**Kick-off: wheeled gait trainer with powered legs**

Rehabilitation clinics ask us for a lower limb exoskeleton that a wheeled frame carries. Their patients can't yet stand, and two therapists now move the legs by hand. We plan 100 a year.

**Wearer**
- 1.50 to 1.90 m tall, up to 100 kg, 350 to 410 mm across the hips.
- The legs may be limp. The machine swings the hip from 15° back to 30° forward and bends the knee 60° in 0.7 s. The toes mustn't drag.
- The wearer is strapped in on a 550 mm stool, which puts the hip joints about 650 mm up, with hips and knees at 90°.

**Support**
- Raise the wearer from the stool until the feet of a 1.90 m person hang 50 mm clear of the floor, in under two minutes.
- While walking on the floor, take off up to 500 N of body weight. Hold that within 60 N either way as the hips rise and fall by 25 mm.
- One foot support must bear 930 N off the floor.

**Frame**
- Passes doors 1,000 mm wide and 2,000 mm high; at most 1,500 mm long with the legs hanging; under 100 kg empty.
- One attendant moves it over level indoor floors. Allow 400 N on whatever they push.
- Two hours on a charge at a mean draw of 200 W.

**Safety and care**
- A stop within reach of each of the wearer's hands and of the attendant.
- Loss of power must not drop the wearer, and they can then be lowered by hand.
- Openings near moving parts follow ISO 13857.
- Whatever straps the wearer in comes off for washing.

**Maker**
We are a metalworking and sewing shop. We make no moulds or casting patterns for runs this short. Two fitters build each machine, so heavy units should be finished on the bench before they are hung.

**Design reasoning**

**Where the weight goes**

The wearer is 1,000 N that may hang entirely from the machine, so I start there. An overhead gantry must clear a 1.90 m person, 50 mm of lift and some 300 mm of straps: 2.25 m, too tall for the door. I put a column behind the wearer and reach forward from it at hip height. The base is then two rails, open in front, joined by one cross beam under the column.

The column stands 640 mm behind the hips. The wearer gives 640 N m there, and legs and pelvis unit bring the total to about 850 N m. Two profile rails with blocks 120 mm apart take it as 3.5 kN a block, against 17.8 kN rated. The posts are 60 x 60 x 2 tube in S235, at about 55 MPa through their holes. The 60 x 50 x 3 cross beam takes half the moment to each side as torsion: 425 N m / (2 x 57 x 47 x 3) = 26 MPa. The rails are 70 x 70 x 2. A front castor bears about 670 N of its 1,000 N, and 800 mm of lever makes that about 45 MPa in the rail. The front castor stems stand 160 mm ahead of the hips, so the hanging wearer stays inside the wheelbase.

A waist belt alone would ride up under full weight. A padded loop round each thigh carries it instead, from an anchor above the hip axis: 500 N / sin 55° = 610 N, on 15 kN webbing. Belts and vest only keep the trunk upright.

**Following a step**

The lift is a self-locking screw actuator of 6,000 N at 5 mm/s. It carries about 1.4 kN and holds without power. It can't follow a step, though: 25 mm in half a second is 50 mm/s. A counterweight for 500 N would add 50 kg and break the mass limit. So the carriage rests on two soft coil springs hung from the actuator's rod, with 140 mm of float. Relief begins at 75 N and grows by 4.1 N per mm of sink, to about 650 N. A 25 mm step swings it by 52 N either way. The lift's height sets the relief, and a draw-wire sensor on the float lets the controller read it.

For rising from the stool or stepping in the air the float must be rigid. A lockable gas spring does that, and damps the float otherwise. Locked, it bears 1,385 - 660 = 725 N of its 2,000 N.

**Slim hips and knees**

All four joints have the same drive. With the motor on the joint axis, behind a flat strain wave set, the stack reaches about 159 mm outwards. At the hip the wearer's arms hang there. The handgrips' tubes, which cross the hip 155 mm out, would have to move some 25 mm further out on each side. I lay the motor along the link and turn the corner with a 20:30 bevel pair. The covers then end 88.5 mm out, which at the widest hips is still 6.5 mm inside the rails.

The motor gives 0.48 N m at 4,000 rpm. Through 1.5 x 100 at 65% that is 47 N m continuous and 160°/s; the drive limits the peak to 91 N m. A smooth 60° bend in 0.7 s peaks at 135°/s. The heaviest limp leg with its machinery is about 26 kg, centred 0.4 m from the hip at the longest setting: about 100 N m level, and half that at 30°. The stride is covered, with a few N m above continuous at its end. Holding the long leg straight and level is not, so the controller bends the knee before the hip passes 60°.

A crossed roller ring, 50 x 80 x 13, carries each output. A spring-applied brake on the motor's tail holds 0.5 x 150 = 75 N m. A steel pin in a covered groove ends the travel just beyond the working range: 20° back to 100° forward at the hip, 0 to 110° at the knee.

Thigh and shank settings follow body height at about 0.245 each: 370 to 490 mm and 340 to 470 mm, by 7075 bars clamped in channels. For hip width, one M16 screw with opposite threads moves both hip arms on two guide rods. At the widest setting the front rod sees 1.8 kN x 90 mm / 597 mm³ = 271 MPa, so it is hardened shafting.

The ankle needs no motor. A spring of 126 N at 18 mm holds the foot square with 2.3 N m; a limp foot asks about 0.9. The 930 N foot load acts 61.5 mm beside the stirrup: 57 N m on a 56 x 6 section is 170 MPa. The stirrup is S700MC plate. The instep strap and its plate hang 7 mm below the foot plate, so the treads are 12 mm thick: at 8 mm, 1 mm of wear would let the plate scrape the floor.

**Making a hundred a year**

Without moulds, the frame is sawn tube and laser-cut plate, welded; the rail seats are milled after welding so that both lie in one plane. Arms and links are milled from plate, and a link's bearing and seal seats are bored in one set-up. Leg covers are printed in PA12. Guards and control box are folded 5052 sheet. Bearings, gear sets, the motors' stators and rotors, brakes, actuator and castors are bought.

**Cables, assembly, service**

A 48 V, 10 Ah pack sits low behind the column, with drives and boards above it. The brake release has its own small 24 V battery at the top. One 12 mm loom per leg hangs in a loop inside the column, follows boom and hip arm, and enters the thigh in a bow that allows the hip's full swing. Stop buttons on the box and on both grips lie in series in two channels.

The fitters weld and coat the column and both base rails, bolt them together, then fit the shroud's bottom sheet, lift rails and actuator. The float unit is built on the bench with its springs held in a press, and hung in. The front panel, control box, booms and hip arms follow, then the side guards, then each leg as one unit with its covers on, then grips, cuffs and harness. Screwed plates clamp belts, cuffs, vest and foot straps, so that cloth comes off; each thigh loop comes off with its anchor, by one screw. Four screws free a leg cover.

**Check against the brief**

- Wearer's height: met for the legs. The vest in the model has its shoulders 555 mm above the hip axis, which suits tall wearers; at 1.50 m they belong at 555 x 1.50 / 1.90 = 438 mm, so each machine comes with a second vest, 117 mm shorter, its fit to be tested. Hips: 320 to 460 mm between the hip plates, less about 26 mm for the strap anchors. Under load the anchors' rings swing further in, so the fit at 410 mm is to be tested.
- Gait speed, sitting at 90°: met. Gait range: within the joints' travel, but to be tested with tall wearers, whose heels come near the column (see below). Toe drag: to be tested with wearers.
- Hips at 650 mm: met, down to 640. That is only 10 mm below, so seating small wearers there is to be tested. Full lift in 500 / 5 = 100 s: met.
- Feet 50 mm clear at 1.90 m: met. Hip to tread is 466 + 467 + 92 = 1,025, and the hips rise to 1,140, so 115 mm before the frame sags. The posts' bending alone takes about 5 mm of that. A column 60 mm lower would leave only 55 mm before the sag.
- Relief of 500 N: not yet shown for the tallest. It needs 104 mm of sink, and a 1.90 m wearer has 115. With column, lift rails and actuator 60 mm lower it would be 55, which gives about 300 N. The 11 mm to spare must cover the frame's sag and the springs' tolerance; both are to be worked out, and the springs preloaded more if they take more. Raising the column instead would cost the low seat its last 10 mm. At the top of the lift that wearer's head reaches 1,140 + 1,900 - (466 + 467 + 75) = 2,032 mm, so the attendant lowers the tallest by 50 mm for a 2 m door.
- Relief within 60 N: missed on paper. The springs give 52 N, and at 500 N of relief the blocks' rolling friction adds about 4 x 2.2 kN x 0.003 = 26 N, before any damping. Softer springs, with more preload so that they still reach 500 N, and a lighter damper must be worked out, then tested.
- 930 N on one foot: met on paper in the stirrup, too thin in the foot plate, to be tested. With the load on the ball of the foot I estimate 310 MPa in the stirrup's bend. S355 would leave too thin a margin, so the stirrup is S700MC, which yields at 700: 700 / 310 = 2.3 times the load. In the foot plate, a load 110 mm ahead of the ankle gives 930 N x 82 mm on 90 x 5, or 203 MPa, and 6061-T6 yields at about 240. It must be thicker, or of 7075.
- Door: met; about 880 mm wide with castors and brake pedals turned out, 1,700 mm high with the lift up. Length: met, about 1,300 mm.
- Mass: estimated at 80 to 90 kg, to be weighed.
- 400 N on the push handle: met, 83 MPa at most in its crossbar. One attendant moving it: met; on a hard floor such castors ask about 3% of 1,900 N, or 57 N.
- Two hours: 480 Wh against 400 Wh; met on paper, to be tested.
- Stops: met, about 120 mm from the middle of each handgrip and 500 mm from the push handle. Washing: met. Loss of power: missed while the float is unlocked. The screw holds the lift and a crank lowers it, but the wearer can still sink through what is left of the float's 140 mm. So a solenoid must hold the gas spring's valve open in place of the hand lever's detent, and let it lock when power fails; its pull and stroke at the release head, its seat and its feed are still to be worked out. Braked straight legs would keep the crank from seating the wearer, so the brake release has its own small battery, which lasts 0.8 Ah / 1.2 A = 40 minutes. The brakes' 75 N m alone won't hold a heavy leg straight and level; whether gear friction makes up the rest is to be tested, and if not, the brakes must be larger.
- ISO 13857: met at the boom slots, 17 mm wide with the closing gaps 120 mm or more behind them. The shroud ends 425 mm below the top of the bar on which the lift lands; an arm would fit in from underneath, for which the standard asks 850 mm. So a bottom sheet closes it, and leaves slots of 10 mm at most, with the closing gaps more than 200 mm above them: met.

One more limit rests on software. With the hip 15° back and the knee at 30°, the heel of a 1.90 m wearer would lie 466 sin 15° + 467 sin 45° + 75 cos 45° + 92 sin 45° = 569 mm behind the hip, and the column's front panel stands at 528. With the knee at 20° it is 503. So the controller keeps a long leg nearly straight until the hip comes forward. The supervisor board watches the joint encoders too, and cuts the drives before the heel strikes.

The model that follows doesn't have the float's solenoid or the second vest yet. These, the foot plate and the float's springs and damper hold up its release.

design.py (build123d, millimetres) builds the pieces and their assembly, and ends with product, the parts list, where each made piece names the folder of its shop programs. Its other words: bodies: what moves as one, the first standing still; joins: how the copies of a body hold; joints: a tree, each at 0 in the pose drawn; stops: copies that meet at the end of a range; couples: gears, screws, belts and cables; followers: pushed along until they touch; rolls: how it runs on the floor; springs: their two ends; cables: drawn only; order: each copy with the way it comes from, and how far; show: about six seconds of the product at work; along: threaded on before the wire is fixed; bends: pressed aside as the other moves; carries: the load of its use; yearly: how many are made in a year; spec: the ratings, loads, sizes and flows of such a product; drives: what moves each axis; tools: tool points with their payload. Part 1 of 5:

FILE: design.py
"""Frame-carried gait trainer: two powered legs on a pelvis unit, which a lifting column carries on a wheeled base."""
import math
from functools import cache

from build123d import *


# ---- Pose and settings. x: the wearer's left, y: backwards, z: up; the hip axis lies at y = 0.
SIDES = {"right": -1, "left": 1}
HIP_Z, HIP_HALF, THIGH, SHANK = 1005, 190, 370, 370
HIP_POSE, KNEE_POSE = {"right": 24, "left": -2}, {"right": 8, "left": 1}  # flexion
HIP_RANGE, KNEE_RANGE, ANKLE_RANGE = (-20, 100), (0, 110), (-30, 20)
HALF_RANGE, THIGH_RANGE, SHANK_RANGE = (160, 230), (370, 490), (340, 470)  # for wearers of 1.50 to 1.90 m
SEATED_Z, STROKE, FLOAT = 640, 500, 140  # the hips over a stool, the lift's travel from there, and how far the carriage sinks on its springs
LIFTED = HIP_Z - SEATED_Z
LIMB_KG, FOOT_AHEAD = {"Thigh": 10, "Shank": 4.6, "Foot": 1.5}, 55  # of the heaviest wearer, 100 kg; the foot's centre from the ankle

# ---- Threads and screws: ISO 261 pitches, ISO 273 clearance holes, heads as (diameter, height, key)
PITCH = {3: 0.5, 4: 0.7, 5: 0.8, 6: 1, 8: 1.25, 10: 1.5, 12: 1.75, 16: 2}
TAP_DRILL = {3: 2.5, 4: 3.3, 5: 4.2, 6: 5, 8: 6.8, 10: 8.5, 12: 10.2, 16: 14}
CLEAR = {3: 3.4, 4: 4.5, 5: 5.5, 6: 6.6, 8: 9, 10: 11}
COUNTERBORE, COUNTERSINK = {4: 8, 5: 10, 6: 11, 8: 15}, {3: 6.72, 4: 8.96}
CAP_HEAD = {3: (5.5, 3, 2.5), 4: (7, 4, 3), 5: (8.5, 5, 4), 6: (10, 6, 5), 8: (13, 8, 6), 10: (16, 10, 8)}
BUTTON_HEAD = {4: (7.6, 2.2, 2.5), 5: (9.5, 2.75, 3), 6: (10.5, 3.3, 4), 8: (14, 4.4, 5)}
INSERT_D, INSERT_L = 10, 10  # outer thread of the steel inserts and studs that take the screws which are reset for each wearer
LEAD_IN, TIGHT = 0.5, 0.02  # chamfer of a seat; interference of pressed pins
EDGE_BREAK = 0.3  # brushed off the cut edges of shroud and control box, and off the posts' sawn feet

# ---- Base
RAIL, RAIL_WALL, RAIL_R, RAIL_L, RAIL_X, RAIL_TOP, RAIL_FRONT = 70, 2, 4, 1240, 360, 175, -205
RAIL_Y, RAIL_Z = RAIL_FRONT + RAIL_L / 2, RAIL_TOP - RAIL / 2
CASTOR_IN, CASTOR_H, WHEEL_D, WHEEL_W, TRAIL = 45, 100, 75, 25, 30
BOSS_D, BOSS_SPIGOT, BOSS_T, BOSS_L = 44, 24, RAIL_TOP - RAIL - CASTOR_H, 22
BEAM_W, BEAM_H, BEAM_WALL, BEAM_R, COLUMN_Y = 60, 50, 3, 6, 640  # as deep as the posts, whose walls run on into its webs through flare-bevel welds
BEAM_TOP = RAIL_Z + BEAM_H / 2
FLANGE_L, FLANGE_H, FLANGE_T, PAD_T, FLANGE_BOLTS, FLANGE_WINDOW, PAD_WINDOW = 150, 60, 6, 12, (122, 32), (44, 34), (92, 36)
BEAM_L = 2 * (RAIL_X - RAIL / 2 - PAD_T - FLANGE_T)

# ---- Column and lift
POST, POST_WALL, POST_R, POST_X, POST_L = 60, 2, 5, 135, 1280
POST_TOP, POST_FRONT, POST_BACK = BEAM_TOP + POST_L, COLUMN_Y - POST / 2, COLUMN_Y + POST / 2
COLUMN_W, CAP_T, CAP_WINDOW = 2 * POST_X + POST, 3, (190, 30)
ARM_Z = HIP_Z + 105  # middle of the carriage, the booms and the hip arms
GUIDE_W, GUIDE_H, GUIDE_L, GUIDE_PITCH, GUIDE_HOLES, GUIDE_SINK = 20, 17.5, 760, 60, 13, 8.5  # profile rail 20; it runs on 31 past the blocks at each end of the travel
BLOCK_W, BLOCK_L, BLOCK_H, BLOCK_BOLTS, BLOCK_SPAN = 44, 77.5, 30, (32, 36), 120
GUIDE_Z = ARM_Z - LIFTED + STROKE / 2
STRIP_W, STRIP_T, DATUM_H = 25, 6, 2
BUFFER_D, BUFFER_H, BUFFER_STUD, BUFFER_X, TONGUE_W, TONGUE_DROP = 25, 20, 12, 34, 96, 125  # under the carriage plate's tongue
STOP_BAR, STOP_BAR_L, STOP_BAR_TOP = (60, 20, 2, 4), 290, ARM_Z - LIFTED - TONGUE_DROP - BUFFER_H  # depth, height, wall, radius
FORK_T, FORK_Z, FORK_GAP, FORK_BOLTS, YOKE_FRONT, YOKE_BACK = 25, ARM_Z + 78, 46, (-52, -26, 26, 52), 41, 19
TIE_X, TIE_D, TIE_BUSH_D, TIE_BUSH_L = 44, 16, 18, 15
SLEEVE_D, SLEEVE_FLANGE, SLEEVE_FLANGE_T, SPRING_SEAT_D, SPRING_SEAT_T, SPRING_TUBE = 24, 41, 3, 38, 4, (17, 25)
SKIRT_BORE, SKIRT_L = 38, 75  # the sleeve's skirt round the top of a float spring
RAM_SHUT, RAM_ROD, RAM_PIN, RAM_FOOT_Z = STROKE + 170, 25, 10, BEAM_TOP + 80
RAM_TOP_Z = RAM_FOOT_Z + RAM_SHUT + LIFTED
GAS_ROD, GAS_TUBE, GAS_TUBE_L, GAS_EYE_T, GAS_HEAD, GAS_SPAN = 10, 22, 216, 10, (26, 20, 50), 279  # lockable gas spring, 4 short of fully in
GAS_AHEAD = YOKE_FRONT + GAS_EYE_T / 2
FLOAT_SENSOR, FLOAT_SENSOR_AT, FLOAT_WIRE_AT, WIRE_STUD = (32, 24, 38), (39, -40), (29, -32), 8  # from the actuator's axis
RAM_BOX, CRANK_Z, CRANK_SHAFT, CRANK_HUB, CRANK_R = 52, RAM_FOOT_Z + 42, 10, 18, 70
SPRING_SIZES = {  # wire, outside, active coils, free and fitted length
    "Float spring": (4, 36, 42, 529, 355),  # the pair bears 660 N at the top and 1190 N at the bottom; carriage and legs weigh 385 N, and the gas spring adds 200 to 150 N
    "Toe spring": (2, 10, 19, 67.5, 60),  # 126 N and 16.8 N/mm: holds the foot square against 2.3 N m, or 3 N m trimmed in by 2.5; a limp foot asks 0.9 N m
    "Heel spring": (1.5, 10, 19, 67.5, 60),  # 33 N and 4.4 N/mm, only while the toes are raised
}
TAB_W, TAB_T, TAB_R = 80, 6, 11.5
TUBE_D, TUBE_WALL, TUBE_BEND = 25, 2, 50
HANDLE_Z, HANDLE_X, HANDLE_Y, HANDLE_REACH, HANDLE_WALL = 1000, 255, COLUMN_Y + 6, 220, 1.5
PANEL_T, PANEL_LOW = 2, BEAM_TOP + 10
GUARD_T, GUARD_R, GUARD_GAP, GUARD_X, GUARD_H, FRONT_FLANGE, STANDOFF_L = 1.2, 1.5, 2.5, 181, POST_TOP + CAP_T - 1 - PANEL_LOW, 18, 80  # the shroud round carriage, rails and float
GUARD_Z, GUARD_SCREW_Y, CAP_SCREWS = PANEL_LOW + GUARD_H / 2, POST_FRONT + 10, (2 * POST_X, 30)
RIVET_NUT_HOLE, RIVET_NUT_HEAD, RIVET_NUT_THREAD = 6, 1, (-3.7, -8.2)
PANEL_Y, CHASSIS_Y = POST_FRONT - RIVET_NUT_HEAD - STANDOFF_L, POST_BACK + RIVET_NUT_HEAD
FRONT_SCREWS, SIDE_SCREWS = [PANEL_LOW + 25, STOP_BAR_TOP - 45, POST_TOP - 25], [GUARD_Z + dz for dz in (-570, -150, 150, 570)]  # even about the middle, since one guard serves both sides, and clear of the push handle
FLOOR_SCREWS = [(s * 70, POST_FRONT + 12) for s in (-1, 1)]  # hold the shroud's floor on the cross beam

# ---- Control box
BOX_W, BOX_DEEP, BOX_T, BOX_H = 250, 82, 1.2, POST_TOP - PANEL_LOW
BOX_Z = PANEL_LOW + BOX_H / 2
CHASSIS_SCREW_X, BOX_SCREW_X = 116, 150
CHASSIS_SCREWS, BOX_SCREWS = [BOX_Z - 500, BOX_Z, BOX_Z + 500], [BOX_Z + dz for dz in (-555, -205, 145, 555)]
BATTERY, BATTERY_Z, BATTERY_BOLTS = (150, 200, 68), PANEL_LOW + 105, (182, 100)
UNITS = {  # size, and places (x, z); each has two ears for M4 screws
    "Servo drive": ((62, 90, 28), [(-50, 480), (50, 480), (-50, 640), (50, 640)]),
    "Contactor": ((45, 55, 58), [(-55, 790)]),
    "Braking resistor": ((40, 80, 22), [(55, 790)]),
    "Converter": ((60, 80, 32), [(-62, 1090)]),
    "Gait computer": ((75, 100, 32), [(55, 1090)]),
    "Release battery": ((60, 110, 26), [(20, 1275)]),
}
EAR, EAR_T = 12, 3
MAIN_BOARD, MAIN_BOARD_HOLES, MAIN_BOARD_Z = (150, 120), (140, 110), 920
MAIN_PLUGS = {"supply": (54, 50), "release": (37, 50), "right leg": (14, 50), "release battery": (0, 50), "left leg": (-14, 50), "selector": (-36, 50), "computer": (-53, 50),
              "lift": (56, -50), "lift height": (42, -50), "contactor": (26, -50), "drives": (5, -50), "right stop": (-14, -50), "stop button": (-32, -50), "left stop": (-50, -50),
              "float sensor": (-30, -38)}
BOARD_T, SPACER_L = 1.6, 10
CLINCH_HOLE = {3: 4.2, 4: 5.4}
LOOM_LANE, BOX_CONNECTOR_Z, BOX_CLIP_Z = 76, 1180, 1005
GROMMET_HOLE, GROMMET_BORE, GROMMETS = 25, 19, [(-LOOM_LANE, 1240), (LOOM_LANE, 1240), (-86, 410)]
STOP_HOLE, SOCKET_HOLE, SWITCH_Y = 22.3, 16.2, 46  # IEC 60947-5-1 panel hole; GX16 socket
CONTROLS = {"Emergency stop button": (-98, STOP_HOLE), "Brake release button": (-55, STOP_HOLE), "Lift switch": (-18, STOP_HOLE),
            "Main switch": (19, STOP_HOLE), "Antenna": (62, SOCKET_HOLE), "Charging socket": (102, SOCKET_HOLE)}  # on the box's top

# ---- Pelvis unit
CARRIAGE_T, CARRIAGE_H = 16, 190
CARRIAGE_Y = POST_FRONT - STRIP_T - BLOCK_H  # its back
BOOM_X, BOOM_T, BOOM_FRONT, BOOM_H, BOOM_ROOT, DADO, DADO_LIP = 158, 12, 140, 60, 144, 3, 10
BOOM_BOLTS, CROSS_BOLTS = (-57, -19, 19, 57), (-18, 18)
ROD_D, ROD_YS, SCREW_Y, SCREW_D, BUSH_D, BUSH_L, SCREW_BUSH_D = 20, (180, 280), 230, 16, 23, 15, 18
ROD_SEAT = ROD_D + 0.03  # F7
PLATE_T, ARM_T, ARM_H, ARM_TAIL_H, ARM_FRONT, ARM_BACK, ARM_POCKET = 10, 40, 80, 46, -19, 305, 29
SHROUD_R, SHROUD_ANGLE = 58.5, 40  # the arm's underside follows the link's head, and leaves less than 8 for a finger
ROD_L = 2 * (HALF_RANGE[1] + PLATE_T + ARM_T)
ARM_BOLTS, NUT_D, NUT_FLANGE, NUT_T, NUT_L, NUT_BOLTS = (20, 50), 24, 42, 5, 20, 33
THREAD_FROM, THREAD_TO, STUB_D, STUB_L = 178, 288, 10, 24
FORK_REACH = COLUMN_Y - CARRIAGE_Y
BACK_T, BACK_LOW, BACK_TOP, BACK_W, BACK_WAIST, BACK_BOLTS = 6, ARM_Z - 35, ARM_Z + 290, 330, 240, (200, 36)
BACK_Y = BOOM_FRONT - BACK_T
CARRIAGE_CLIP, BOOM_CLIP_Y, ARM_CLIP_Y, CLIP_BORE, CLIP_REACH, CLIP_T = (72, 62), 360, 140, 16, 15, 1
LOOM_OVER, LEVER_Y, LEVER_BODY, LEVER_SCREWS, LEVER_SINK = 112, 328, (52, 30, 16), 38, 5  # the looms pass over the carriage plate; the float lock's lever

# ---- Grips
GRIP_Y, GRIP_FLANGE, GRIP_FLANGE_T, GRIP_BOLTS = 100, 64, 6, 44
GRIP_OUT, GRIP_DROP, GRIP_SLOPE, GRIP_RISE, GRIP_D, GRIP_L = 105, 250, 40, 175, 38, 120
GRIP_SWITCH_AT = 76  # back from the lower bend's corner

# ---- Harness
SHELL, PAD, WEBBING, TAPE_T, STRAP_W, LAP_END = 3, 5, 2, 3, 50, 30  # TAPE_T: hook and loop, shut
PLY = WEBBING + TAPE_T
STRAP_PLATE, STRAP_PLATE_T, STRAP_SCREWS = (32, STRAP_W), 4, 14
BELT_DEEP, BELT_R, CUFF_H = 2 * (BACK_Y - WEBBING - STRAP_PLATE_T), 105, 94
RINGS = {  # the shell's outside on a wearer of middle size (width, depth, corner radius, height); its strap draws it in on a slimmer one
    "Hip belt": (306, BELT_DEEP, BELT_R, 78), "Waist belt": (342, BELT_DEEP, BELT_R, 92), "Thigh cuff": (150, 160, 58, CUFF_H), "Shank cuff": (122, 124, 45, CUFF_H)}
BELTS, CUFFS = {"Hip belt": HIP_Z + 124, "Waist belt": HIP_Z + 210}, {"Thigh": 168, "Shank": 125}  # height; place below the joint
VEST_T, VEST_W, VEST_LOW, NECK_W, TAIL_W, ZIP_W, CHEST_H = 4, 320, HIP_Z + 340, 150, 28, 6, 64
HEM_PLATE, BUCKLE_Y, BUCKLE_BAR = (120, 20), 50, (23, -7)
GROIN_W, GROIN_R, GROIN_SLOPE, GROIN_SPREAD, GROIN_PAD, GROIN_PAD_ENDS = 38, 76, 55, 45, (64, PAD), (30, 4)  # the loop round the top of each thigh
ANCHOR_T, ANCHOR_EYE, ANCHOR_REACH, BAR_R = 4.5, (20, 0, 7), 40, 3  # its ring on the hip plate
CLASP_AT, CLASP_SPAN, CLASP_BAR = 25, 44, 2.5  # its buckle, from the ring
BAND_BOLTS, BAND_Y, BAND_EDGE, CUFF_GAP = 114, 27.5, 8, 0.5
CARRIERS = {"Thigh": (6, 48, (0, 20)), "Shank": (4, 32, (0,))}  # thickness, bend radius, and how far it can be set back for a thicker limb

# ---- Joint drive, in the link's frame: origin on the axis, X down the link, Z outwards from the wearer
HEAD_R, TAIL_R, TAIL_X = 54, 37, 248
COVER_ROWS = [(36, 54, 37), (49, 54, 37), (62, 53.5, 36), (73, 50, 33), (81, 43, 27), (86, 34, 19), (88.5, 22, 9)]  # Z, head and tail radius
ROOM_ROWS = [(35, 51.5, 34.5), (49, 51.5, 34.5), (62, 51, 33.5), (72, 47.7, 30.7), (79, 41.5, 25.5), (83.7, 33, 18), (86, 22, 9)]
TAIL_SWEEP = {"thigh": (0, 0, 1, 4, 10, 20, 36), "shank": (0, 0, 0, 0, 0, 1, 3)}  # how far the tail draws back at each row
VENT_X, VENT_Z, VENT_PITCH, VENTS, VENT_SIZE = 158, 59, 10, 8, (22, 3)
COVER_SCREWS, COVER_SCREW_Z, COVER_SEAT, EAR_Y = (65, 79), 48, 48, 42
LOOM_X, LOOM_Z, NOTCH_W, NOTCH_ANGLE = 175, 45, 15, 45
LINK_LOW, HEAD_LOW, LINK_TOP, TRAY_X, TRAY_FLOOR, TRAY_WALL, BOSS_TOP = 4, 10.5, 36, 56, 15, 3, 20
SLIDE_W, SLIDE_PLAY, SLIDE_LOW, CLAMP_SINK = 36, 0.1, -4, 3.6
CLAMP_XS = {"Thigh": (240, 270), "Shank": (200, 240)}  # below the cuff, where a key reaches them
STUD_D, STUD_FLATS, STUD_LOW = 15, 13, SLIDE_LOW - 0.5
DISC_R, STOP_R, STOP_D, STOP_L, STOP_LOW, STOP_FLOOR, OVERRUN = 53, 46.5, 8, 16, 3, 2.5, 2
HIP_PLATE_W = 56
# Bearings and gearing
RING_BORE, RING_OD, RING_W, RING_Z = 50, 80, 13, 15  # crossed roller bearing
SEAL_BORE, SEAL_OD, SEAL_W = 60, 68, 4
OUTPUT_PCD, OUTPUT_SINK, PILOT_D = 40, 5.3, 20
CUP_Z, CUP_BOSS, CUP_PCD, SPLINE_Z, SPLINE_W, SPLINE_OD, SPLINE_PCD, SPLINE_PD = 30, 3, 30, 40, 7, 85, 75, 63.5  # flat strain wave set 25
DOWEL_D, DOWEL_L, DOWEL_WALL = 3, 8, 0.6  # slotted spring pins to ISO 8752, which take up the scatter of the two hole circles
HOUSING_OD, HOUSING_TOP, HOUSING_PCD = 101, 45, 93
LID_RIM, LID_TOP, LID_R, LID_FACE, LID_W = 54, 75.5, 26, 52, 62
MOTOR_Z, MODULE, WHEEL_TEETH, PINION_TEETH, FACE_W, BACKLASH, WAVE_RATIO = 61, 1, 30, 20, 5, 0.1, 100
SMALL_BEARING, NOSE_BEARING = (8, 16, 5), (10, 19, 5)  # 688 and 6800
SMALL_SEAT, NOSE_SEAT = SMALL_BEARING[1] - TIGHT / 2, NOSE_BEARING[1] - TIGHT / 2  # M7
SMALL_SHOULDER, WHEEL_ROOM, WHEEL_ROOM_TOP = 13.5, 33, 56
INPUT_D, INPUT_BEARINGS, WHEEL_TOP, INPUT_KEY_Z = 10, (28, 62), 53, 46.5
SENSOR_D, SENSOR_SEAT, SENSOR_PILOT, SENSOR_LOW, SENSOR_L = 3, 3.03, 2.9, 12, 62
# Motor (along its axis from the bevel apex), cover bracket and board
NOSE_D, NOSE_AT, CAN_D, CAN_END, STATOR_D, STATOR_AT, STACK, ROTOR_BORE = 24, 50, 46, 121, 40, 62, 40, 17
MOTOR_BOLTS, MOTOR_FLANGE_T, PINION_BACK, PINION_SCREW_AT, LEAD_AT, SHIELD_SCREW_AT = (16, 52), 6, 25, 21, 109, 117
BRAKE_AT, BRAKE_L, BRAKE_PCD, ENCODER_L, MOTOR_ENCODER_L, ENCODER_SEAT = 130, 25, 40, 8, 9, 5
INPUT_KEY, MOTOR_KEY = (3, 10, 1.8), (2, 8, 1.2)  # DIN 6885: width, length, depth in the shaft
BRAKE_KEY_AT, PINION_KEY_AT, BRAKE_BORE, PINION_BORE, SHAFT_FLAT_W = BRAKE_AT + 4, 19.5, 6, 8, 6
BRACKET_T, BRACKET_W, BRACKET_SCREW_X = 4, 26, 79
BRACKET_X = sum(COVER_SCREWS) / 2
JOINT_BOARD, JOINT_BOARD_HOLES, JOINT_BOARD_X = (68, 54), (60, 46), 224
JOINT_PLUGS = {"bus": (-14, -19), "encoder": (-14, 19), "sole": (12, 0)}

# ---- Ankle (in the link's frame, origin on its axis) and foot
ANKLE_W, ANKLE_T, ANKLE_TOP, ANKLE_LOW, ANKLE_GAP, ANKLE_LIP, ANKLE_SCREWS = 56, 16, -91, 16, 14, 3, (-20, -32)
ANKLE_BOSS, ANKLE_STEP, ANKLE_DOWEL, ANKLE_DOWELS, DOWEL_IN = ANKLE_GAP + PLATE_T, -40, (5, 14), [(-26, -8.5), (-26, 8.5)], 6  # the inner bearing's cheek
PLUNGER_Y, PLUNGER_Z, PLUNGER_D, PLUNGER_HEAD, PLUNGER_NECK, PLUNGER_L, PLUNGER_PLAY = 18, -8, 7, 10.3, 17, 19, 0.1
TRIM_D, TRIM_THREAD = 12, 18  # the set screws that trim the springs
STIRRUP_T, STIRRUP_MID, STIRRUP_R, STIRRUP_HUB, STIRRUP_CORNER, ANKLE_BUSH_D, ANKLE_PIN = 6, -7, 13.5, 13.5, 2, 17, 15
ANKLE_SINK, HUB_ROOM, PIN_COLLAR, THRUST_D, THRUST_T, END_PLAY = 8, STIRRUP_HUB + 0.5, 20, 26, 1, 0.4
SOLE_DROP, FOOT_W, FOOT_T, FOOT_R, TOE, HEEL, FOOT_IN, FOOT_BOLTS = 75, 105, 5, 22, 135, 75, 68.5, (60, 30)
TREAD_T, TREAD_L, INSTEP_Y, INSTEP_T, INSTEP_WAIST, INSTEP_R, INSTEP_TAIL, HEEL_W, HEEL_R = 12, 45, -60, 3, 94, 44, 42, 25, 45
SOLE_SENSORS, LEAD_X, LEAD_WAY, LEAD_WAY_DEEP, TAIL_ROOM, INSOLE_T = (45, -110), 18, 3, 2.5, 10, 2
SOLE_LEAD_D, LEAD_CLIP, LEAD_CLIP_X, LEAD_CLIP_Z, LEAD_CLIP_EYE, CABLE_TIE_W = 2, (13, 13, 3), -75, -7, 4.5, 2.5  # on the ankle housing's back, it keeps the sole lead off the floor

UP, DOWN = (Align.CENTER, Align.CENTER, Align.MIN), (Align.CENTER, Align.CENTER, Align.MAX)


# ---------------------------------------------------------------- Features that many pieces share
def sin(angle):
    return math.sin(math.radians(angle))


def cos(angle):
    return math.cos(math.radians(angle))


def polar(diameter, count, start=0, z=0):
    return [(diameter / 2 * cos(start + 360 * k / count), diameter / 2 * sin(start + 360 * k / count), z) for k in range(count)]


def corners(span, x=0, y=0, z=0):
    return [(x + i * span[0] / 2, y + j * span[1] / 2, z) for i in (-1, 1) for j in (-1, 1)]


def facing(way, *points):
    """Places at these points whose Z looks that way."""
    return [Plane(p, z_dir=way).location for p in points]


def half_section(outside, inside=None):
    """Section of a turned piece from its outer and inner contours, each as (diameter, z) with z rising."""
    inside = inside or [(0, outside[0][1]), (0, outside[-1][1])]
    points = [(d / 2, 0, z) for d, z in [*outside, *inside[::-1]]]
    return Face(Wire.make_polygon([p for p, q in zip(points, points[1:] + points[:1]) if p != q]))


def drilled(d, depth):
    """A blind hole with its drill point, at the current locations."""
    add(Solid.revolve(half_section([(0, -depth - 0.18 * d), (d, -depth), (d, 0)]), 360, Axis.Z), mode=Mode.SUBTRACT)


def tapped(size, depth):
    """A blind thread, drilled 2.5 pitches deeper."""
    drilled(TAP_DRILL[size], depth + 2.5 * PITCH[size])
    sunk(size, depth)


def sunk(d, depth):
    Cylinder(d / 2, depth, align=DOWN, mode=Mode.SUBTRACT)


def bored(d, length):
    """A seat right through, with a lead-in at each end."""
    add(Solid.revolve(half_section([(d + 2 * LEAD_IN, 0), (d, LEAD_IN), (d, length - LEAD_IN), (d + 2 * LEAD_IN, length)]), 360, Axis.Z), mode=Mode.SUBTRACT)


def drop(z, head, tail, reach):
    """Outline of link and cover: a round head on the axis, a smaller round tail, and their tangents."""
    lean = math.degrees(math.acos((head - tail) / reach))
    a, b = [[(x + r * cos(lean), s * r * sin(lean), z) for s in (1, -1)] for x, r in ((0, head), (reach, tail))]
    return Face(Wire([Edge.make_three_point_arc(a[0], (-head, 0, z), a[1]), Edge.make_line(a[1], b[1]),
                      Edge.make_three_point_arc(b[1], (reach + tail, 0, z), b[0]), Edge.make_line(b[0], a[0])]))


class Strip:
    """Sheet with parallel bends. run: flat, (angle, inner radius), flat ... along the blank's x; at: where the flat numbered base begins."""

    def __init__(self, thickness, run, at=Plane.XY, base=0):
        self.t, self.at, self.base, self.flats, self.bends, x = thickness, at, base, [], [], 0
        for item in run:
            if isinstance(item, tuple):
                angle, radius = item
                k = 0.38 if radius <= thickness else 0.43 if radius <= 3 * thickness else 0.5
                self.bends.append((x, x := x + math.radians(abs(angle)) * (radius + k * thickness), angle, radius, k))
            else:
                self.flats.append((x, x := x + item))
        self.length = x
        places = [Location()]
        for start, end, angle, radius, _ in self.bends:
            centre = self.t + radius if angle > 0 else -radius
            places.append(places[-1] * Pos(start, 0, centre) * Rot(0, -angle, 0) * Pos(-end, 0, -centre))
        origin = at.location * (places[base] * Pos(self.flats[base][0], 0, 0)).inverse()
        self.places = [origin * place for place in places]  # where each flat's part of the blank comes to lie

    def middle(self, flat):
        return sum(self.flats[flat]) / 2

    def fold(self, blank, edge_break=0):
        """edge_break: on both sides of the outline and the slots."""
        sheet, parts = Solid.extrude(blank.face(), (0, 0, self.t)), []
        if edge_break:
            sheet = sheet.chamfer(edge_break, None, [edge for edge in sheet.edges().filter_by(Plane.XY) if not edge.is_closed])
        for k, (start, end) in enumerate(self.flats):
            flats = list((sheet & Solid.make_box(end - start, 4000, 3 * self.t, Plane((start, -2000, -self.t)))).solids())
            if k < len(self.bends):
                angle, radius = self.bends[k][2:4]
                axis = Axis((end, 0, self.t + radius), (0, -1, 0)) if angle > 0 else Axis((end, 0, -radius), (0, 1, 0))
                flats += [Solid.revolve(f, abs(angle), axis) for s in flats for f in s.faces() if abs(f.center().X - end) < 1e-5]
            parts += [s.moved(self.places[k]) for s in flats]
        return parts[0].fuse(*parts[1:], tol=1e-4).clean()


def tube_path(points):
    with BuildLine() as path:
        FilletPolyline(*points, radius=TUBE_BEND)
    return path.wire()


def bent_tube(points, wall=TUBE_WALL):
    path = tube_path(points)
    with BuildPart() as tube:
        with BuildSketch(Plane(path @ 0, z_dir=path % 0)):
            Circle(TUBE_D / 2)
            Circle(TUBE_D / 2 - wall, mode=Mode.SUBTRACT)
        sweep(path=path)
    return tube.part


def box_section(w, h, wall, r):
    with BuildSketch() as section:
        RectangleRounded(w, h, r)
        RectangleRounded(w - 2 * wall, h - 2 * wall, r - wall, mode=Mode.SUBTRACT)
    return section.sketch


# ---------------------------------------------------------------- Base and column
def make_base_rail():
    with BuildPart() as rail:
        extrude(Plane.YZ * box_section(RAIL, RAIL, RAIL_WALL, RAIL_R), RAIL_L / 2, both=True)
        with Locations(*[(s * (RAIL_L / 2 - CASTOR_IN), 0, RAIL / 2) for s in (-1, 1)]):  # +Z faces the floor
            sunk(BOSS_SPIGOT, RAIL_WALL)
    return rail.part


CASTOR_BOSS = [(BOSS_D - 1, 0), (BOSS_D, 0.5), (BOSS_D, BOSS_T), (BOSS_SPIGOT - 0.3, BOSS_T), (BOSS_SPIGOT - 0.3, BOSS_L - 1), (BOSS_SPIGOT - 2.3, BOSS_L)]


def make_castor_boss():
    with BuildPart() as boss:
        revolve(half_section(CASTOR_BOSS), Axis.Z)
        Hole(12 / 2)  # M12 castor stem
    return boss.part


def make_rail_pad():
    with BuildPart() as pad:
        with BuildSketch():
            RectangleRounded(FLANGE_L, FLANGE_H, 5)
            RectangleRounded(*PAD_WINDOW, 8, mode=Mode.SUBTRACT)
        extrude(amount=PAD_T)
        with Locations(*corners(FLANGE_BOLTS)):
            Hole(10 / 2)
    return pad.part


def make_beam_flange():
    with BuildPart() as flange:
        with BuildSketch():
            RectangleRounded(FLANGE_L, FLANGE_H, 5)
            RectangleRounded(*FLANGE_WINDOW, 8, mode=Mode.SUBTRACT)  # vents the beam
        extrude(amount=FLANGE_T)
        with Locations(*corners(FLANGE_BOLTS)):
            Hole(CLEAR[10] / 2)
    return flange.part


def make_cross_beam():
    with BuildPart() as beam:
        extrude(Plane.YZ * box_section(BEAM_W, BEAM_H, BEAM_WALL, BEAM_R), BEAM_L / 2, both=True)
        with Locations(*[(x, y - COLUMN_Y, BEAM_H / 2) for x, y in FLOOR_SCREWS]):
            sunk(4, BEAM_WALL)
    return beam.part


def post_nuts(side):
    """Places of a post's rivet nuts."""
    back = [(side * (x - POST_X), POST / 2, z - BEAM_TOP) for x, zs in ((CHASSIS_SCREW_X, CHASSIS_SCREWS), (BOX_SCREW_X, BOX_SCREWS)) for z in zs]
    flank = [(side * POST / 2, GUARD_SCREW_Y - COLUMN_Y, z - BEAM_TOP) for z in SIDE_SCREWS]
    return facing((0, 1, 0), *back), facing((0, -1, 0), *[(0, -POST / 2, z - BEAM_TOP) for z in FRONT_SCREWS]), facing((side, 0, 0), *flank)


GUIDE_SCREWS, TAP_ROOM = [GUIDE_PITCH * (k - GUIDE_HOLES // 2) for k in range(GUIDE_HOLES)], 9


def column_post(side):
    with BuildPart() as post:
        extrude(box_section(POST, POST, POST_WALL, POST_R), POST_L)
        chamfer(post.faces().sort_by(Axis.Z)[0].outer_wire().edges(), EDGE_BREAK)
        for face in post_nuts(side):
            with Locations(*face):
                sunk(RIVET_NUT_HOLE, POST_WALL)
        with Locations(*facing((0, -1, 0), *[(0, -POST / 2, GUIDE_Z - BEAM_TOP + z) for z in GUIDE_SCREWS])):
            sunk(TAP_ROOM, POST_WALL)  # for the drills and taps that come through the rail seat
    return post.part


def make_left_post():
    return column_post(1)


def make_right_post():
    return column_post(-1)


def make_column_cap():
    with BuildPart() as cap:
        with BuildSketch():
            RectangleRounded(COLUMN_W, POST, POST_R)
            SlotOverall(*CAP_WINDOW, mode=Mode.SUBTRACT)
        extrude(amount=CAP_T)
        with Locations(*corners(CAP_SCREWS)):
            Hole(4 / 2)
    return cap.part


def make_stop_bar():
    """Ties the posts below the rails; the carriage plate's buffers land on it."""
    with BuildPart() as bar:
        extrude(Plane.YZ * box_section(*STOP_BAR), STOP_BAR_L / 2, both=True)
    return bar.part


def make_rail_seat():
    """Face and datum shoulder of both seats are milled in one set-up on the welded column."""
    with BuildPart() as seat:
        Box(STRIP_W, GUIDE_L, STRIP_T, align=UP)
        with Locations(((STRIP_W + GUIDE_W) / 4, 0, STRIP_T)):
            Box((STRIP_W - GUIDE_W) / 2, GUIDE_L, DATUM_H, align=UP)
        with Locations(*[(0, y) for y in GUIDE_SCREWS]):
            Hole(5 / 2)
    return seat.part


def make_actuator_tab():
    with BuildPart() as tab:
        with BuildSketch():
            low = BEAM_TOP - RAM_FOOT_Z
            Polygon((-TAB_W / 2, low), (TAB_W / 2, low), (TAB_R, -TAB_R), (TAB_R, 0), (-TAB_R, 0), (-TAB_R, -TAB_R), align=None)
            Circle(TAB_R)
        extrude(amount=TAB_T)
        Hole((RAM_PIN + 0.3) / 2)
    return tab.part


HANDLE_PATH = [(-COLUMN_W / 2, 0, 0), (-HANDLE_X, 0, 0), (-HANDLE_X, HANDLE_REACH, 0), (HANDLE_X, HANDLE_REACH, 0), (HANDLE_X, 0, 0), (COLUMN_W / 2, 0, 0)]


def make_push_handle():
    return bent_tube(HANDLE_PATH, HANDLE_WALL)


# The shroud: a front panel between the booms, a side guard outside each, a lid and a floor. Each boom runs in a slot that a brush shuts.
# The gaps that close (buffers, fork, yoke, springs) lie 120 or more behind these slots, as ISO 13857 asks of a slot up to 20 wide.
GUARD_BEND, GUARD_CORNER, FRONT_HALF, GUARD_FRONT = (90, GUARD_R), GUARD_T + GUARD_R, BOOM_X - GUARD_GAP, PANEL_Y - GUARD_T
GUARD_STEP, GUARD_FOOT, GUARD_EDGE, LID_LIP = POST_FRONT - 4, COLUMN_W / 2 + RIVET_NUT_HEAD, 8, 10
FRONT_PANEL = Strip(GUARD_T, [FRONT_FLANGE - GUARD_R, GUARD_BEND, 2 * (FRONT_HALF - GUARD_CORNER), GUARD_BEND, FRONT_FLANGE - GUARD_R], Plane((GUARD_CORNER - FRONT_HALF, 0, 0)), 1)
SIDE_GUARD = Strip(GUARD_T, [GUARD_X - GUARD_R - BOOM_X - BOOM_T - GUARD_GAP, GUARD_BEND, GUARD_STEP - GUARD_FRONT - 2 * GUARD_CORNER, GUARD_BEND, GUARD_X - GUARD_FOOT - GUARD_R - GUARD_CORNER,
                             (-90, GUARD_R), GUARD_SCREW_Y + GUARD_EDGE - GUARD_STEP - GUARD_R], Plane((GUARD_CORNER, 0, 0)), 1)
COLUMN_LID = Strip(GUARD_T, [POST_BACK - GUARD_FRONT - 1, (-90, GUARD_R), LID_LIP], Plane((-POST / 2, 0, 0)))


def guard_blank(strip, height, screws):
    with BuildSketch() as blank:
        RectangleRounded(strip.length, height, 3, align=(Align.MIN, Align.CENTER))
        with Locations(*screws):
            Circle(5.5 / 2, mode=Mode.SUBTRACT)
    return blank.sketch


def front_panel_blank():
    mid = FRONT_PANEL.middle(1)
    with BuildSketch() as blank:
        add(guard_blank(FRONT_PANEL, GUARD_H, [(mid + s * POST_X, z - GUARD_Z) for s in (-1, 1) for z in FRONT_SCREWS]))
        with Locations((mid, CRANK_Z - GUARD_Z)):
            Circle((CRANK_SHAFT + 6) / 2, mode=Mode.SUBTRACT)
    return blank.sketch


def side_guard_blank():
    return guard_blank(SIDE_GUARD, GUARD_H, [(SIDE_GUARD.length - GUARD_EDGE, z - GUARD_Z) for z in SIDE_SCREWS])


def column_lid_blank():
    return guard_blank(COLUMN_LID, 2 * (GUARD_X + GUARD_T), corners(CAP_SCREWS[::-1], POST / 2))


def make_front_panel():
    with BuildPart() as panel:
        add(FRONT_PANEL.fold(front_panel_blank(), EDGE_BREAK))
    return panel.part


def make_side_guard():
    with BuildPart() as guard:
        add(SIDE_GUARD.fold(side_guard_blank(), EDGE_BREAK))
    return guard.part


def make_column_lid():
    with BuildPart() as lid:
        add(COLUMN_LID.fold(column_lid_blank(), EDGE_BREAK))
    return lid.part


def make_shroud_floor():
    """Lies on the cross beam, and keeps arms out of the shroud from below."""
    with BuildPart() as floor:
        with BuildSketch() as outline:
            half = [(GUARD_X + GUARD_T, GUARD_FRONT), (GUARD_X + GUARD_T, GUARD_STEP), (95, GUARD_STEP), (95, POST_FRONT + 20)]
            Polygon(*half, *[(-x, y) for x, y in half[::-1]], align=None)
            fillet(outline.vertices(), 3)
        extrude(amount=PANEL_T)
        chamfer(floor.edges().filter_by(Plane.XY), EDGE_BREAK)
        with Locations(*FLOOR_SCREWS):
            Hole(CLEAR[4] / 2)
    return floor.part


# The chassis lies on the posts' backs: X up from its middle, Y to the wearer's left, Z backwards.
CHASSIS = Strip(PANEL_T, [BOX_DEEP - 4, (90, 2), BOX_H - 8, (90, 2), BOX_DEEP - 4], Plane((-BOX_H / 2, 0, BOX_DEEP), (0, 0, -1), (1, 0, 0)))
UNIT_SCREWS = [(x, z + s * (size[1] + EAR) / 2) for size, places in UNITS.values() for x, z in places for s in (-1, 1)]
BATTERY_SCREWS = [p[:2] for p in corners(BATTERY_BOLTS, 0, BATTERY_Z)]
MAIN_BOARD_SCREWS = [p[:2] for p in corners(MAIN_BOARD_HOLES, 0, MAIN_BOARD_Z)]
BOX_CLIP_SCREWS = [(s * (LOOM_LANE - CLIP_REACH), BOX_CLIP_Z) for s in (-1, 1)]
BOX_CONNECTOR_SCREWS = [(s * LOOM_LANE + e * JOINT_BOARD_HOLES[1] / 2, BOX_CONNECTOR_Z) for s in (-1, 1) for e in (-1, 1)]


def chassis_blank():
    mid = CHASSIS.middle(1)
    with BuildSketch() as blank:
        with Locations((mid, 0)):
            RectangleRounded(CHASSIS.length, BOX_W - 2, 3)
            RectangleRounded(BOX_H - 14, COLUMN_W, 3)
        for d, points in ((CLINCH_HOLE[4], UNIT_SCREWS + BATTERY_SCREWS + BOX_CLIP_SCREWS), (CLINCH_HOLE[3], MAIN_BOARD_SCREWS + BOX_CONNECTOR_SCREWS), (GROMMET_HOLE, GROMMETS),
                          (5.5, [(s * CHASSIS_SCREW_X, z) for s in (-1, 1) for z in CHASSIS_SCREWS]), (6, [(s * BOX_SCREW_X, z) for s in (-1, 1) for z in BOX_SCREWS])):
            with Locations(*[(mid + z - BOX_Z, x) for x, z in points]):
                Circle(d / 2, mode=Mode.SUBTRACT)
        for x, d in CONTROLS.values():
            with Locations((CHASSIS.length - BOX_DEEP + SWITCH_Y, x)):
                Circle(d / 2, mode=Mode.SUBTRACT)
    return blank.sketch


def make_chassis():
    with BuildPart() as chassis:
        add(CHASSIS.fold(chassis_blank(), EDGE_BREAK))
    return chassis.part


def hat(t, width, depth, over, r=2):
    """A hat section along Y whose feet stand on z = 0; width and depth are inside, over is across the feet."""
    foot, wall = (over - width) / 2 - t - r, depth - t - 2 * r
    return Strip(t, [foot, (90, r), wall, (-90, r), width - 2 * r, (-90, r), wall, (90, r), foot], Plane((-over / 2, 0, 0)))


def hat_blank(strip, length, holes, d):
    edge = -strip.at.origin.X
    with BuildSketch() as blank:
        with Locations((strip.length / 2, 0)):
            RectangleRounded(strip.length, length, 3)
        with Locations(*[(edge + x if x < 0 else strip.length - edge + x, y) for x, y in holes]):
            Circle(d / 2, mode=Mode.SUBTRACT)
    return blank.sketch


BOX_COVER = hat(BOX_T, BOX_W, BOX_DEEP - PANEL_T + 1, COLUMN_W)


def box_cover_blank():
    with BuildSketch() as blank:
        add(hat_blank(BOX_COVER, BOX_H, [(s * BOX_SCREW_X, z - BOX_Z) for s in (-1, 1) for z in BOX_SCREWS], 5.5))
        with Locations(*[(BOX_COVER.length / 2, s * 380) for s in (-1, 1)]):
            with GridLocations(80, 12, 2, 6):
                SlotOverall(64, 4, mode=Mode.SUBTRACT)  # vents
    return blank.sketch


def make_box_cover():
    with BuildPart() as cover:
        add(BOX_COVER.fold(box_cover_blank(), EDGE_BREAK))
    return cover.part


# ---------------------------------------------------------------- Pelvis unit
BLOCK_SCREWS = [p for x, y, _ in corners((2 * POST_X, BLOCK_SPAN)) for p in corners(BLOCK_BOLTS, x, y, CARRIAGE_T)]


def make_carriage_plate():
    half = BOOM_X + DADO
    with BuildPart() as plate:
        with BuildSketch() as outline:
            Rectangle(2 * half, CARRIAGE_H)
            Rectangle(TONGUE_W, TONGUE_DROP, align=(Align.CENTER, Align.MAX))
            fillet(outline.vertices().filter_by(lambda v: abs(v.X) < half - 1 and v.Y > 1 - TONGUE_DROP), 12)
            with Locations((0, -10)):
                with GridLocations(120, 0, 2, 1):
                    RectangleRounded(88, 120, 16, mode=Mode.SUBTRACT)
        extrude(amount=CARRIAGE_T)
        with Locations((0, RAM_TOP_Z - GAS_SPAN - ARM_Z)):
            Hole(10 / 2)
        with Locations(*facing((0, -1, 0), *[(x, -TONGUE_DROP, CARRIAGE_T / 2) for x in (-BUFFER_X, BUFFER_X)])):
            tapped(6, BUFFER_STUD + 2)
        with Locations(*BLOCK_SCREWS):
            CounterBoreHole(CLEAR[5] / 2, COUNTERBORE[5] / 2, 5)
        with Locations(*[(x, FORK_Z - ARM_Z) for x in FORK_BOLTS]):
            Hole(CLEAR[8] / 2)
        for s in (-1, 1):
            with Locations(*facing((s, 0, 0), *[(s * half, y, CARRIAGE_T / 2) for y in BOOM_BOLTS])):
                tapped(8, 18)
            with Locations(*facing((0, 0, -1), (s * CARRIAGE_CLIP[0], CARRIAGE_CLIP[1], 0))):
                tapped(4, 9.5)
    return plate.part


TIE_PLACES, GAS_WAY, YOKE_BORE = [(-TIE_X, 0), (TIE_X, 0)], GAS_TUBE + 3, RAM_ROD + 0.2
FLOAT_SENSOR_SCREWS = [(FLOAT_SENSOR_AT[0], FLOAT_SENSOR_AT[1] + s * (FLOAT_SENSOR[1] + EAR) / 2, FORK_T) for s in (-1, 1)]


def make_lift_fork():
    """Reaches back from the carriage round the actuator, slides on the tie rods and rests on the float springs."""
    with BuildPart() as fork:
        with BuildSketch() as outline:
            with Locations((0, -FORK_REACH)):
                Rectangle(2 * (TIE_X + TIE_BUSH_D), FORK_REACH + TIE_BUSH_D, align=(Align.CENTER, Align.MIN))
            with Locations((0, FORK_GAP / 2)):
                SlotCenterToCenter(FORK_GAP, FORK_GAP, rotation=90, mode=Mode.SUBTRACT)
            fillet(outline.vertices().group_by(Axis.Y)[-1], 15)
        extrude(amount=FORK_T)
        with Locations(*TIE_PLACES):
            bored(SLEEVE_D, FORK_T)
        with Locations((0, -GAS_AHEAD)):
            Hole(GAS_WAY / 2)
        with Locations(*FLOAT_SENSOR_SCREWS):
            tapped(4, 8.5)
        with Locations(*facing((0, -1, 0), *[(x, -FORK_REACH, FORK_T / 2) for x in FORK_BOLTS])):
            tapped(8, 26)
    return fork.part


def make_lift_yoke():
    """Pinned on the actuator's rod; the tie rods hang from it, and the gas spring from the pin's front end."""
    with BuildPart() as yoke:
        with BuildSketch() as outline:
            half = [(36, -YOKE_FRONT), (TIE_X + 13, -8), (TIE_X + 13, 13), (20, YOKE_BACK)]
            Polygon(*half, *[(-x, y) for x, y in half[::-1]], align=None)
            fillet(outline.vertices(), 10)
        extrude(amount=FORK_T)
        bored(YOKE_BORE, FORK_T)
        with Locations(*TIE_PLACES):
            Hole(CLEAR[8] / 2)
        with Locations(*facing((0, 1, 0), (0, 0, FORK_T / 2))):
            Hole((RAM_PIN + 0.1) / 2)
        with Locations(*facing((0, 0, -1), (*FLOAT_WIRE_AT, 0))):
            tapped(4, WIRE_STUD + 1.5)
    return yoke.part


FLOAT_SPRING_L, FORK_LOW, YOKE_LOW = SPRING_SIZES["Float spring"][-1], FORK_Z - FORK_T / 2, RAM_TOP_Z - FORK_T / 2
TIE_L, TIE_THREAD, TIE_FIT = YOKE_LOW - FORK_LOW + SLEEVE_FLANGE_T + FLOAT_SPRING_L, 18, TIE_D - 0.05
SLEEVE_L, SPRING_TUBE_L = YOKE_LOW - FORK_LOW - BUFFER_H, FLOAT_SPRING_L - FLOAT - BUFFER_H
TIE_ROD = [(TIE_FIT - 1, 0), (TIE_FIT, 0.5), (TIE_FIT, TIE_L - 0.5), (TIE_FIT - 1, TIE_L)]
SKIRT_LOW = -SLEEVE_FLANGE_T - SKIRT_L
TIE_SLEEVE = [(SLEEVE_FLANGE, SKIRT_LOW), (SLEEVE_FLANGE, 0), (SLEEVE_D + 2 * TIGHT, 0), (SLEEVE_D + 2 * TIGHT, FORK_T - 1), (SLEEVE_D - 0.4, FORK_T), (SLEEVE_D - 0.4, SLEEVE_L - 0.3), (SLEEVE_D - 1, SLEEVE_L)]
TIE_SLEEVE_BORE = [(TIE_BUSH_D + 0.6, -SLEEVE_FLANGE_T), (TIE_BUSH_D, 0.8 - SLEEVE_FLANGE_T), (TIE_BUSH_D, SLEEVE_L - 0.8), (TIE_BUSH_D + 0.6, SLEEVE_L)]
SKIRT_ROOM = [(SKIRT_BORE + 2 * LEAD_IN, SKIRT_LOW), (SKIRT_BORE, SKIRT_LOW + 2), (SKIRT_BORE, -SLEEVE_FLANGE_T)]


def make_tie_rod():
    """Carries a float spring on the seat at its lower end."""
    with BuildPart() as rod:
        revolve(half_section(TIE_ROD), Axis.Z)
        with Locations(*facing((0, 0, -1), (0, 0, 0)), (0, 0, TIE_L)):
            tapped(8, TIE_THREAD)
    return rod.part


def make_tie_rod_sleeve():
    """Has a bush at each end, so that the yoke stays square and the actuator's rod is only pushed, also when the gas spring bears the wearer.
    Its greased skirt centres the float spring, and keeps the coils above the spring guide off the tie rod."""
    with BuildPart() as sleeve:
        revolve(half_section(TIE_SLEEVE, SKIRT_ROOM + TIE_SLEEVE_BORE), Axis.Z)
    return sleeve.part


def make_spring_guide():
    """Keeps a float spring straight, and carries the float's lower buffer."""
    with BuildPart() as guide:
        Cylinder(SPRING_TUBE[1] / 2, SPRING_TUBE_L, align=UP)
        Hole(SPRING_TUBE[0] / 2)
    return guide.part


def make_spring_seat():
    with BuildPart() as seat:
        Cylinder(SPRING_SEAT_D / 2, SPRING_SEAT_T, align=UP)
        Hole(8.4 / 2)
    return seat.part

def make_boom():
    """X backwards from the hip line, Z outwards. The carriage plate's edge sits in the groove."""
    back, neck, root = CARRIAGE_Y + DADO_LIP, 320, CARRIAGE_Y - 40
    with BuildPart() as boom:
        with BuildSketch() as outline:
            half = [(BOOM_FRONT, BOOM_H / 2), (neck, BOOM_H / 2), (root, BOOM_ROOT / 2), (back, BOOM_ROOT / 2)]
            Polygon(*[(x, -y) for x, y in half], *half[::-1], align=None)
            fillet(outline.vertices().filter_by_position(Axis.X, neck, root), 40)
        extrude(amount=BOOM_T)
        with BuildSketch() as window:
            Polygon((385, -17), (root - 8, -44), (root - 8, 44), (385, 17), align=None)
            fillet(window.vertices(), 14)
        extrude(amount=BOOM_T, mode=Mode.SUBTRACT)
        with Locations((CARRIAGE_Y - CARRIAGE_T / 2, 0)):
            Box(CARRIAGE_T + 0.1, 2 * BOOM_ROOT, DADO, align=UP, mode=Mode.SUBTRACT)
            with Locations(*[(0, y) for y in BOOM_BOLTS]):
                Hole(CLEAR[8] / 2)
        with Locations(*[(BOOM_FRONT + CARRIAGE_T / 2, y, BOOM_T) for y in CROSS_BOLTS]):
            CounterBoreHole(CLEAR[6] / 2, COUNTERBORE[6] / 2, 6.5)
        with Locations(*[(x, 0) for x in ROD_YS]):
            bored(ROD_SEAT, BOOM_T)
        with Locations((SCREW_Y, 0)):
            bored(SCREW_BUSH_D, BOOM_T)
        with Locations((BOOM_CLIP_Y, 0), *pair(LEVER_SCREWS, LEVER_Y)):
            Hole(4 / 2)
        with Locations(*facing((0, 1, 0), *[(x, BOOM_H / 2, BOOM_T / 2) for x in ROD_YS])):
            sunk(6, BOOM_H / 2)  # set screws of the guide rods
    return boom.part


def make_pelvis_beam():
    with BuildPart() as beam:
        with BuildSketch():
            Rectangle(2 * BOOM_X, BOOM_H)
            with GridLocations(106, 0, 2, 1):
                SlotOverall(64, 32, mode=Mode.SUBTRACT)
        extrude(amount=CARRIAGE_T)
        with Locations((0, BELTS["Hip belt"] - ARM_Z)):
            with GridLocations(STRAP_SCREWS, 0, 2, 1):
                Hole(CLEAR[8] / 2)  # ways to the hip belt's screws
        with Locations(*corners(BACK_BOLTS)):
            Hole(6 / 2)
        for s in (-1, 1):
            with Locations(*facing((s, 0, 0), *[(s * BOOM_X, y, CARRIAGE_T / 2) for y in CROSS_BOLTS])):
                tapped(6, 13)
    return beam.part


GUIDE_ROD = [(ROD_D - 2, -ROD_L / 2), (ROD_D, 1 - ROD_L / 2), (ROD_D, ROD_L / 2 - 1), (ROD_D - 2, ROD_L / 2)]  # hollow ground shafting, h6 as sold
ROD_BORE, ROD_TAP, ROD_THREAD, ROD_INSERT = 14, 16, 15, 12


def make_guide_rod():
    """With the heaviest wearer hanging at the widest setting, the front rod bears 1.8 kN a side, and 270 MPa at most."""
    with BuildPart() as rod:
        revolve(half_section(GUIDE_ROD), Axis.Z)
        Hole(ROD_BORE / 2)
        for s in (-1, 1):
            with Locations(*facing((0, 0, s), (0, 0, s * ROD_L / 2))):
                sunk(ROD_TAP, ROD_THREAD)
    return rod.part


SCREW_COLLAR = BOOM_X - 1.2
SCREW_END = [(19, SCREW_COLLAR), (SCREW_D, SCREW_COLLAR), (SCREW_D, THREAD_TO - 1.5), (SCREW_D - 3, THREAD_TO)]
WIDTH_SCREW = [*[(d, -z) for d, z in SCREW_END[::-1]], *SCREW_END, (STUB_D - 0.04, THREAD_TO), (STUB_D - 0.04, THREAD_TO + STUB_L - 0.5), (STUB_D - 1, THREAD_TO + STUB_L)]
STUB_FLAT, STUB_FLAT_W, HANDWHEEL_SCREW_AT = 4, 8, 7


def make_width_screw():
    """M16, right-handed toward +Z and left-handed toward -Z."""
    with BuildPart() as screw:
        revolve(half_section(WIDTH_SCREW), Axis.Z)
        with Locations((STUB_FLAT, 0, THREAD_TO + HANDWHEEL_SCREW_AT)):
            Box(STUB_D, STUB_D, STUB_FLAT_W, align=(Align.MIN, Align.CENTER, Align.CENTER), mode=Mode.SUBTRACT)
    return screw.part


WIDTH_NUT = [(NUT_FLANGE - 1, -NUT_T), (NUT_FLANGE, 0.5 - NUT_T), (NUT_FLANGE, 0), (NUT_D - 0.2, 0), (NUT_D - 0.2, NUT_L - 0.5), (NUT_D - 1.2, NUT_L)]


def make_width_nut():
    with BuildPart() as nut:
        revolve(half_section(WIDTH_NUT), Axis.Z)
        Hole(SCREW_D / 2)
        with PolarLocations(NUT_BOLTS / 2, 2):
            Hole(CLEAR[4] / 2)
    return nut.part


HANDWHEEL = [(23, 0), (24, 0.5), (24, 13), (61, 13), (64, 14.5), (64, STUB_L - 1.5), (61, STUB_L)]


def make_handwheel():
    with BuildPart() as wheel:
        revolve(half_section(HANDWHEEL), Axis.Z)
        Hole(STUB_D / 2)
        with PolarLocations(38, 8):
            Hole(10)  # finger flutes
        with Locations(*facing((1, 0, 0), (12, 0, HANDWHEEL_SCREW_AT))):
            sunk(6, 12)
    return wheel.part


@cache
def make_left_hip_arm():
    """X backwards from the hip line, Y up, Z outwards."""
    axis = HIP_Z - ARM_Z
    over, tip = (0, axis + SHROUD_R), (SHROUD_R * sin(SHROUD_ANGLE), axis + SHROUD_R * cos(SHROUD_ANGLE))
    root = ((-axis - ARM_H / 2) * sin(SHROUD_ANGLE) / cos(SHROUD_ANGLE), -ARM_H / 2)
    with BuildPart() as arm:
        with BuildSketch() as outline:
            half = [(138, ARM_H / 2), (168, ARM_TAIL_H / 2), (ARM_BACK, ARM_TAIL_H / 2)]
            with BuildLine():
                Polyline(tip, root, *[(x, -y) for x, y in half], *half[::-1], (ARM_FRONT, ARM_H / 2), (ARM_FRONT, over[1]), over)
                RadiusArc(over, tip, SHROUD_R)
            make_face()
            fillet(outline.vertices().filter_by(lambda v: v.Y > over[1] + 1), 12)
            fillet(outline.vertices().filter_by(lambda v: v.Y < over[1] + 1 and abs(v.X) > 1), 2)
        extrude(amount=ARM_T)
        with BuildSketch() as pocket:
            half = [(24, ARM_H / 2 - 8), (134, ARM_H / 2 - 8), (160, ARM_TAIL_H / 2 - 6)]
            Polygon(*[(x, -y) for x, y in half], *half[::-1], align=None)
            fillet(pocket.vertices(), 10)
        extrude(amount=ARM_POCKET, mode=Mode.SUBTRACT)
        with Locations(*facing((0, 0, -1), *corners(ARM_BOLTS))):
            tapped(8, 17)
        with Locations(*corners((GRIP_BOLTS, GRIP_BOLTS), GRIP_Y)):
            Hole(6 / 2)
        with Locations(*[(x, 0) for x in ROD_YS]):
            bored(BUSH_D, ARM_T)
        with Locations((SCREW_Y, 0)):
            bored(NUT_D, ARM_T)
        with Locations((SCREW_Y, 0, ARM_T)):
            with PolarLocations(NUT_BOLTS / 2, 2):
                tapped(4, 9)
        with Locations((ARM_CLIP_Y, 0)):
            Hole(4 / 2)
    return arm.part


def make_right_hip_arm():
    return mirrored(make_left_hip_arm())


def output_face(span):
    """The end of the link above a joint. The stop pin runs in a covered groove, out of a finger's reach, to just beyond that range."""
    half = (span[1] - span[0]) / 2 + OVERRUN
    with BuildSketch(Plane.XY.offset(STOP_FLOOR)) as groove:
        SlotArc(Edge.make_circle(STOP_R, start_angle=-half, end_angle=half), STOP_D + 1)
    extrude(groove.sketch, PLATE_T, dir=(0, 0, 1), mode=Mode.SUBTRACT)
    bored(PILOT_D, PLATE_T)
    with Locations(*facing((0, 0, -1), *polar(OUTPUT_PCD, 8, 22.5))):
        CounterBoreHole(CLEAR[5] / 2, COUNTERBORE[5] / 2, OUTPUT_SINK)


HIP_PLATE_SINK = 4.6
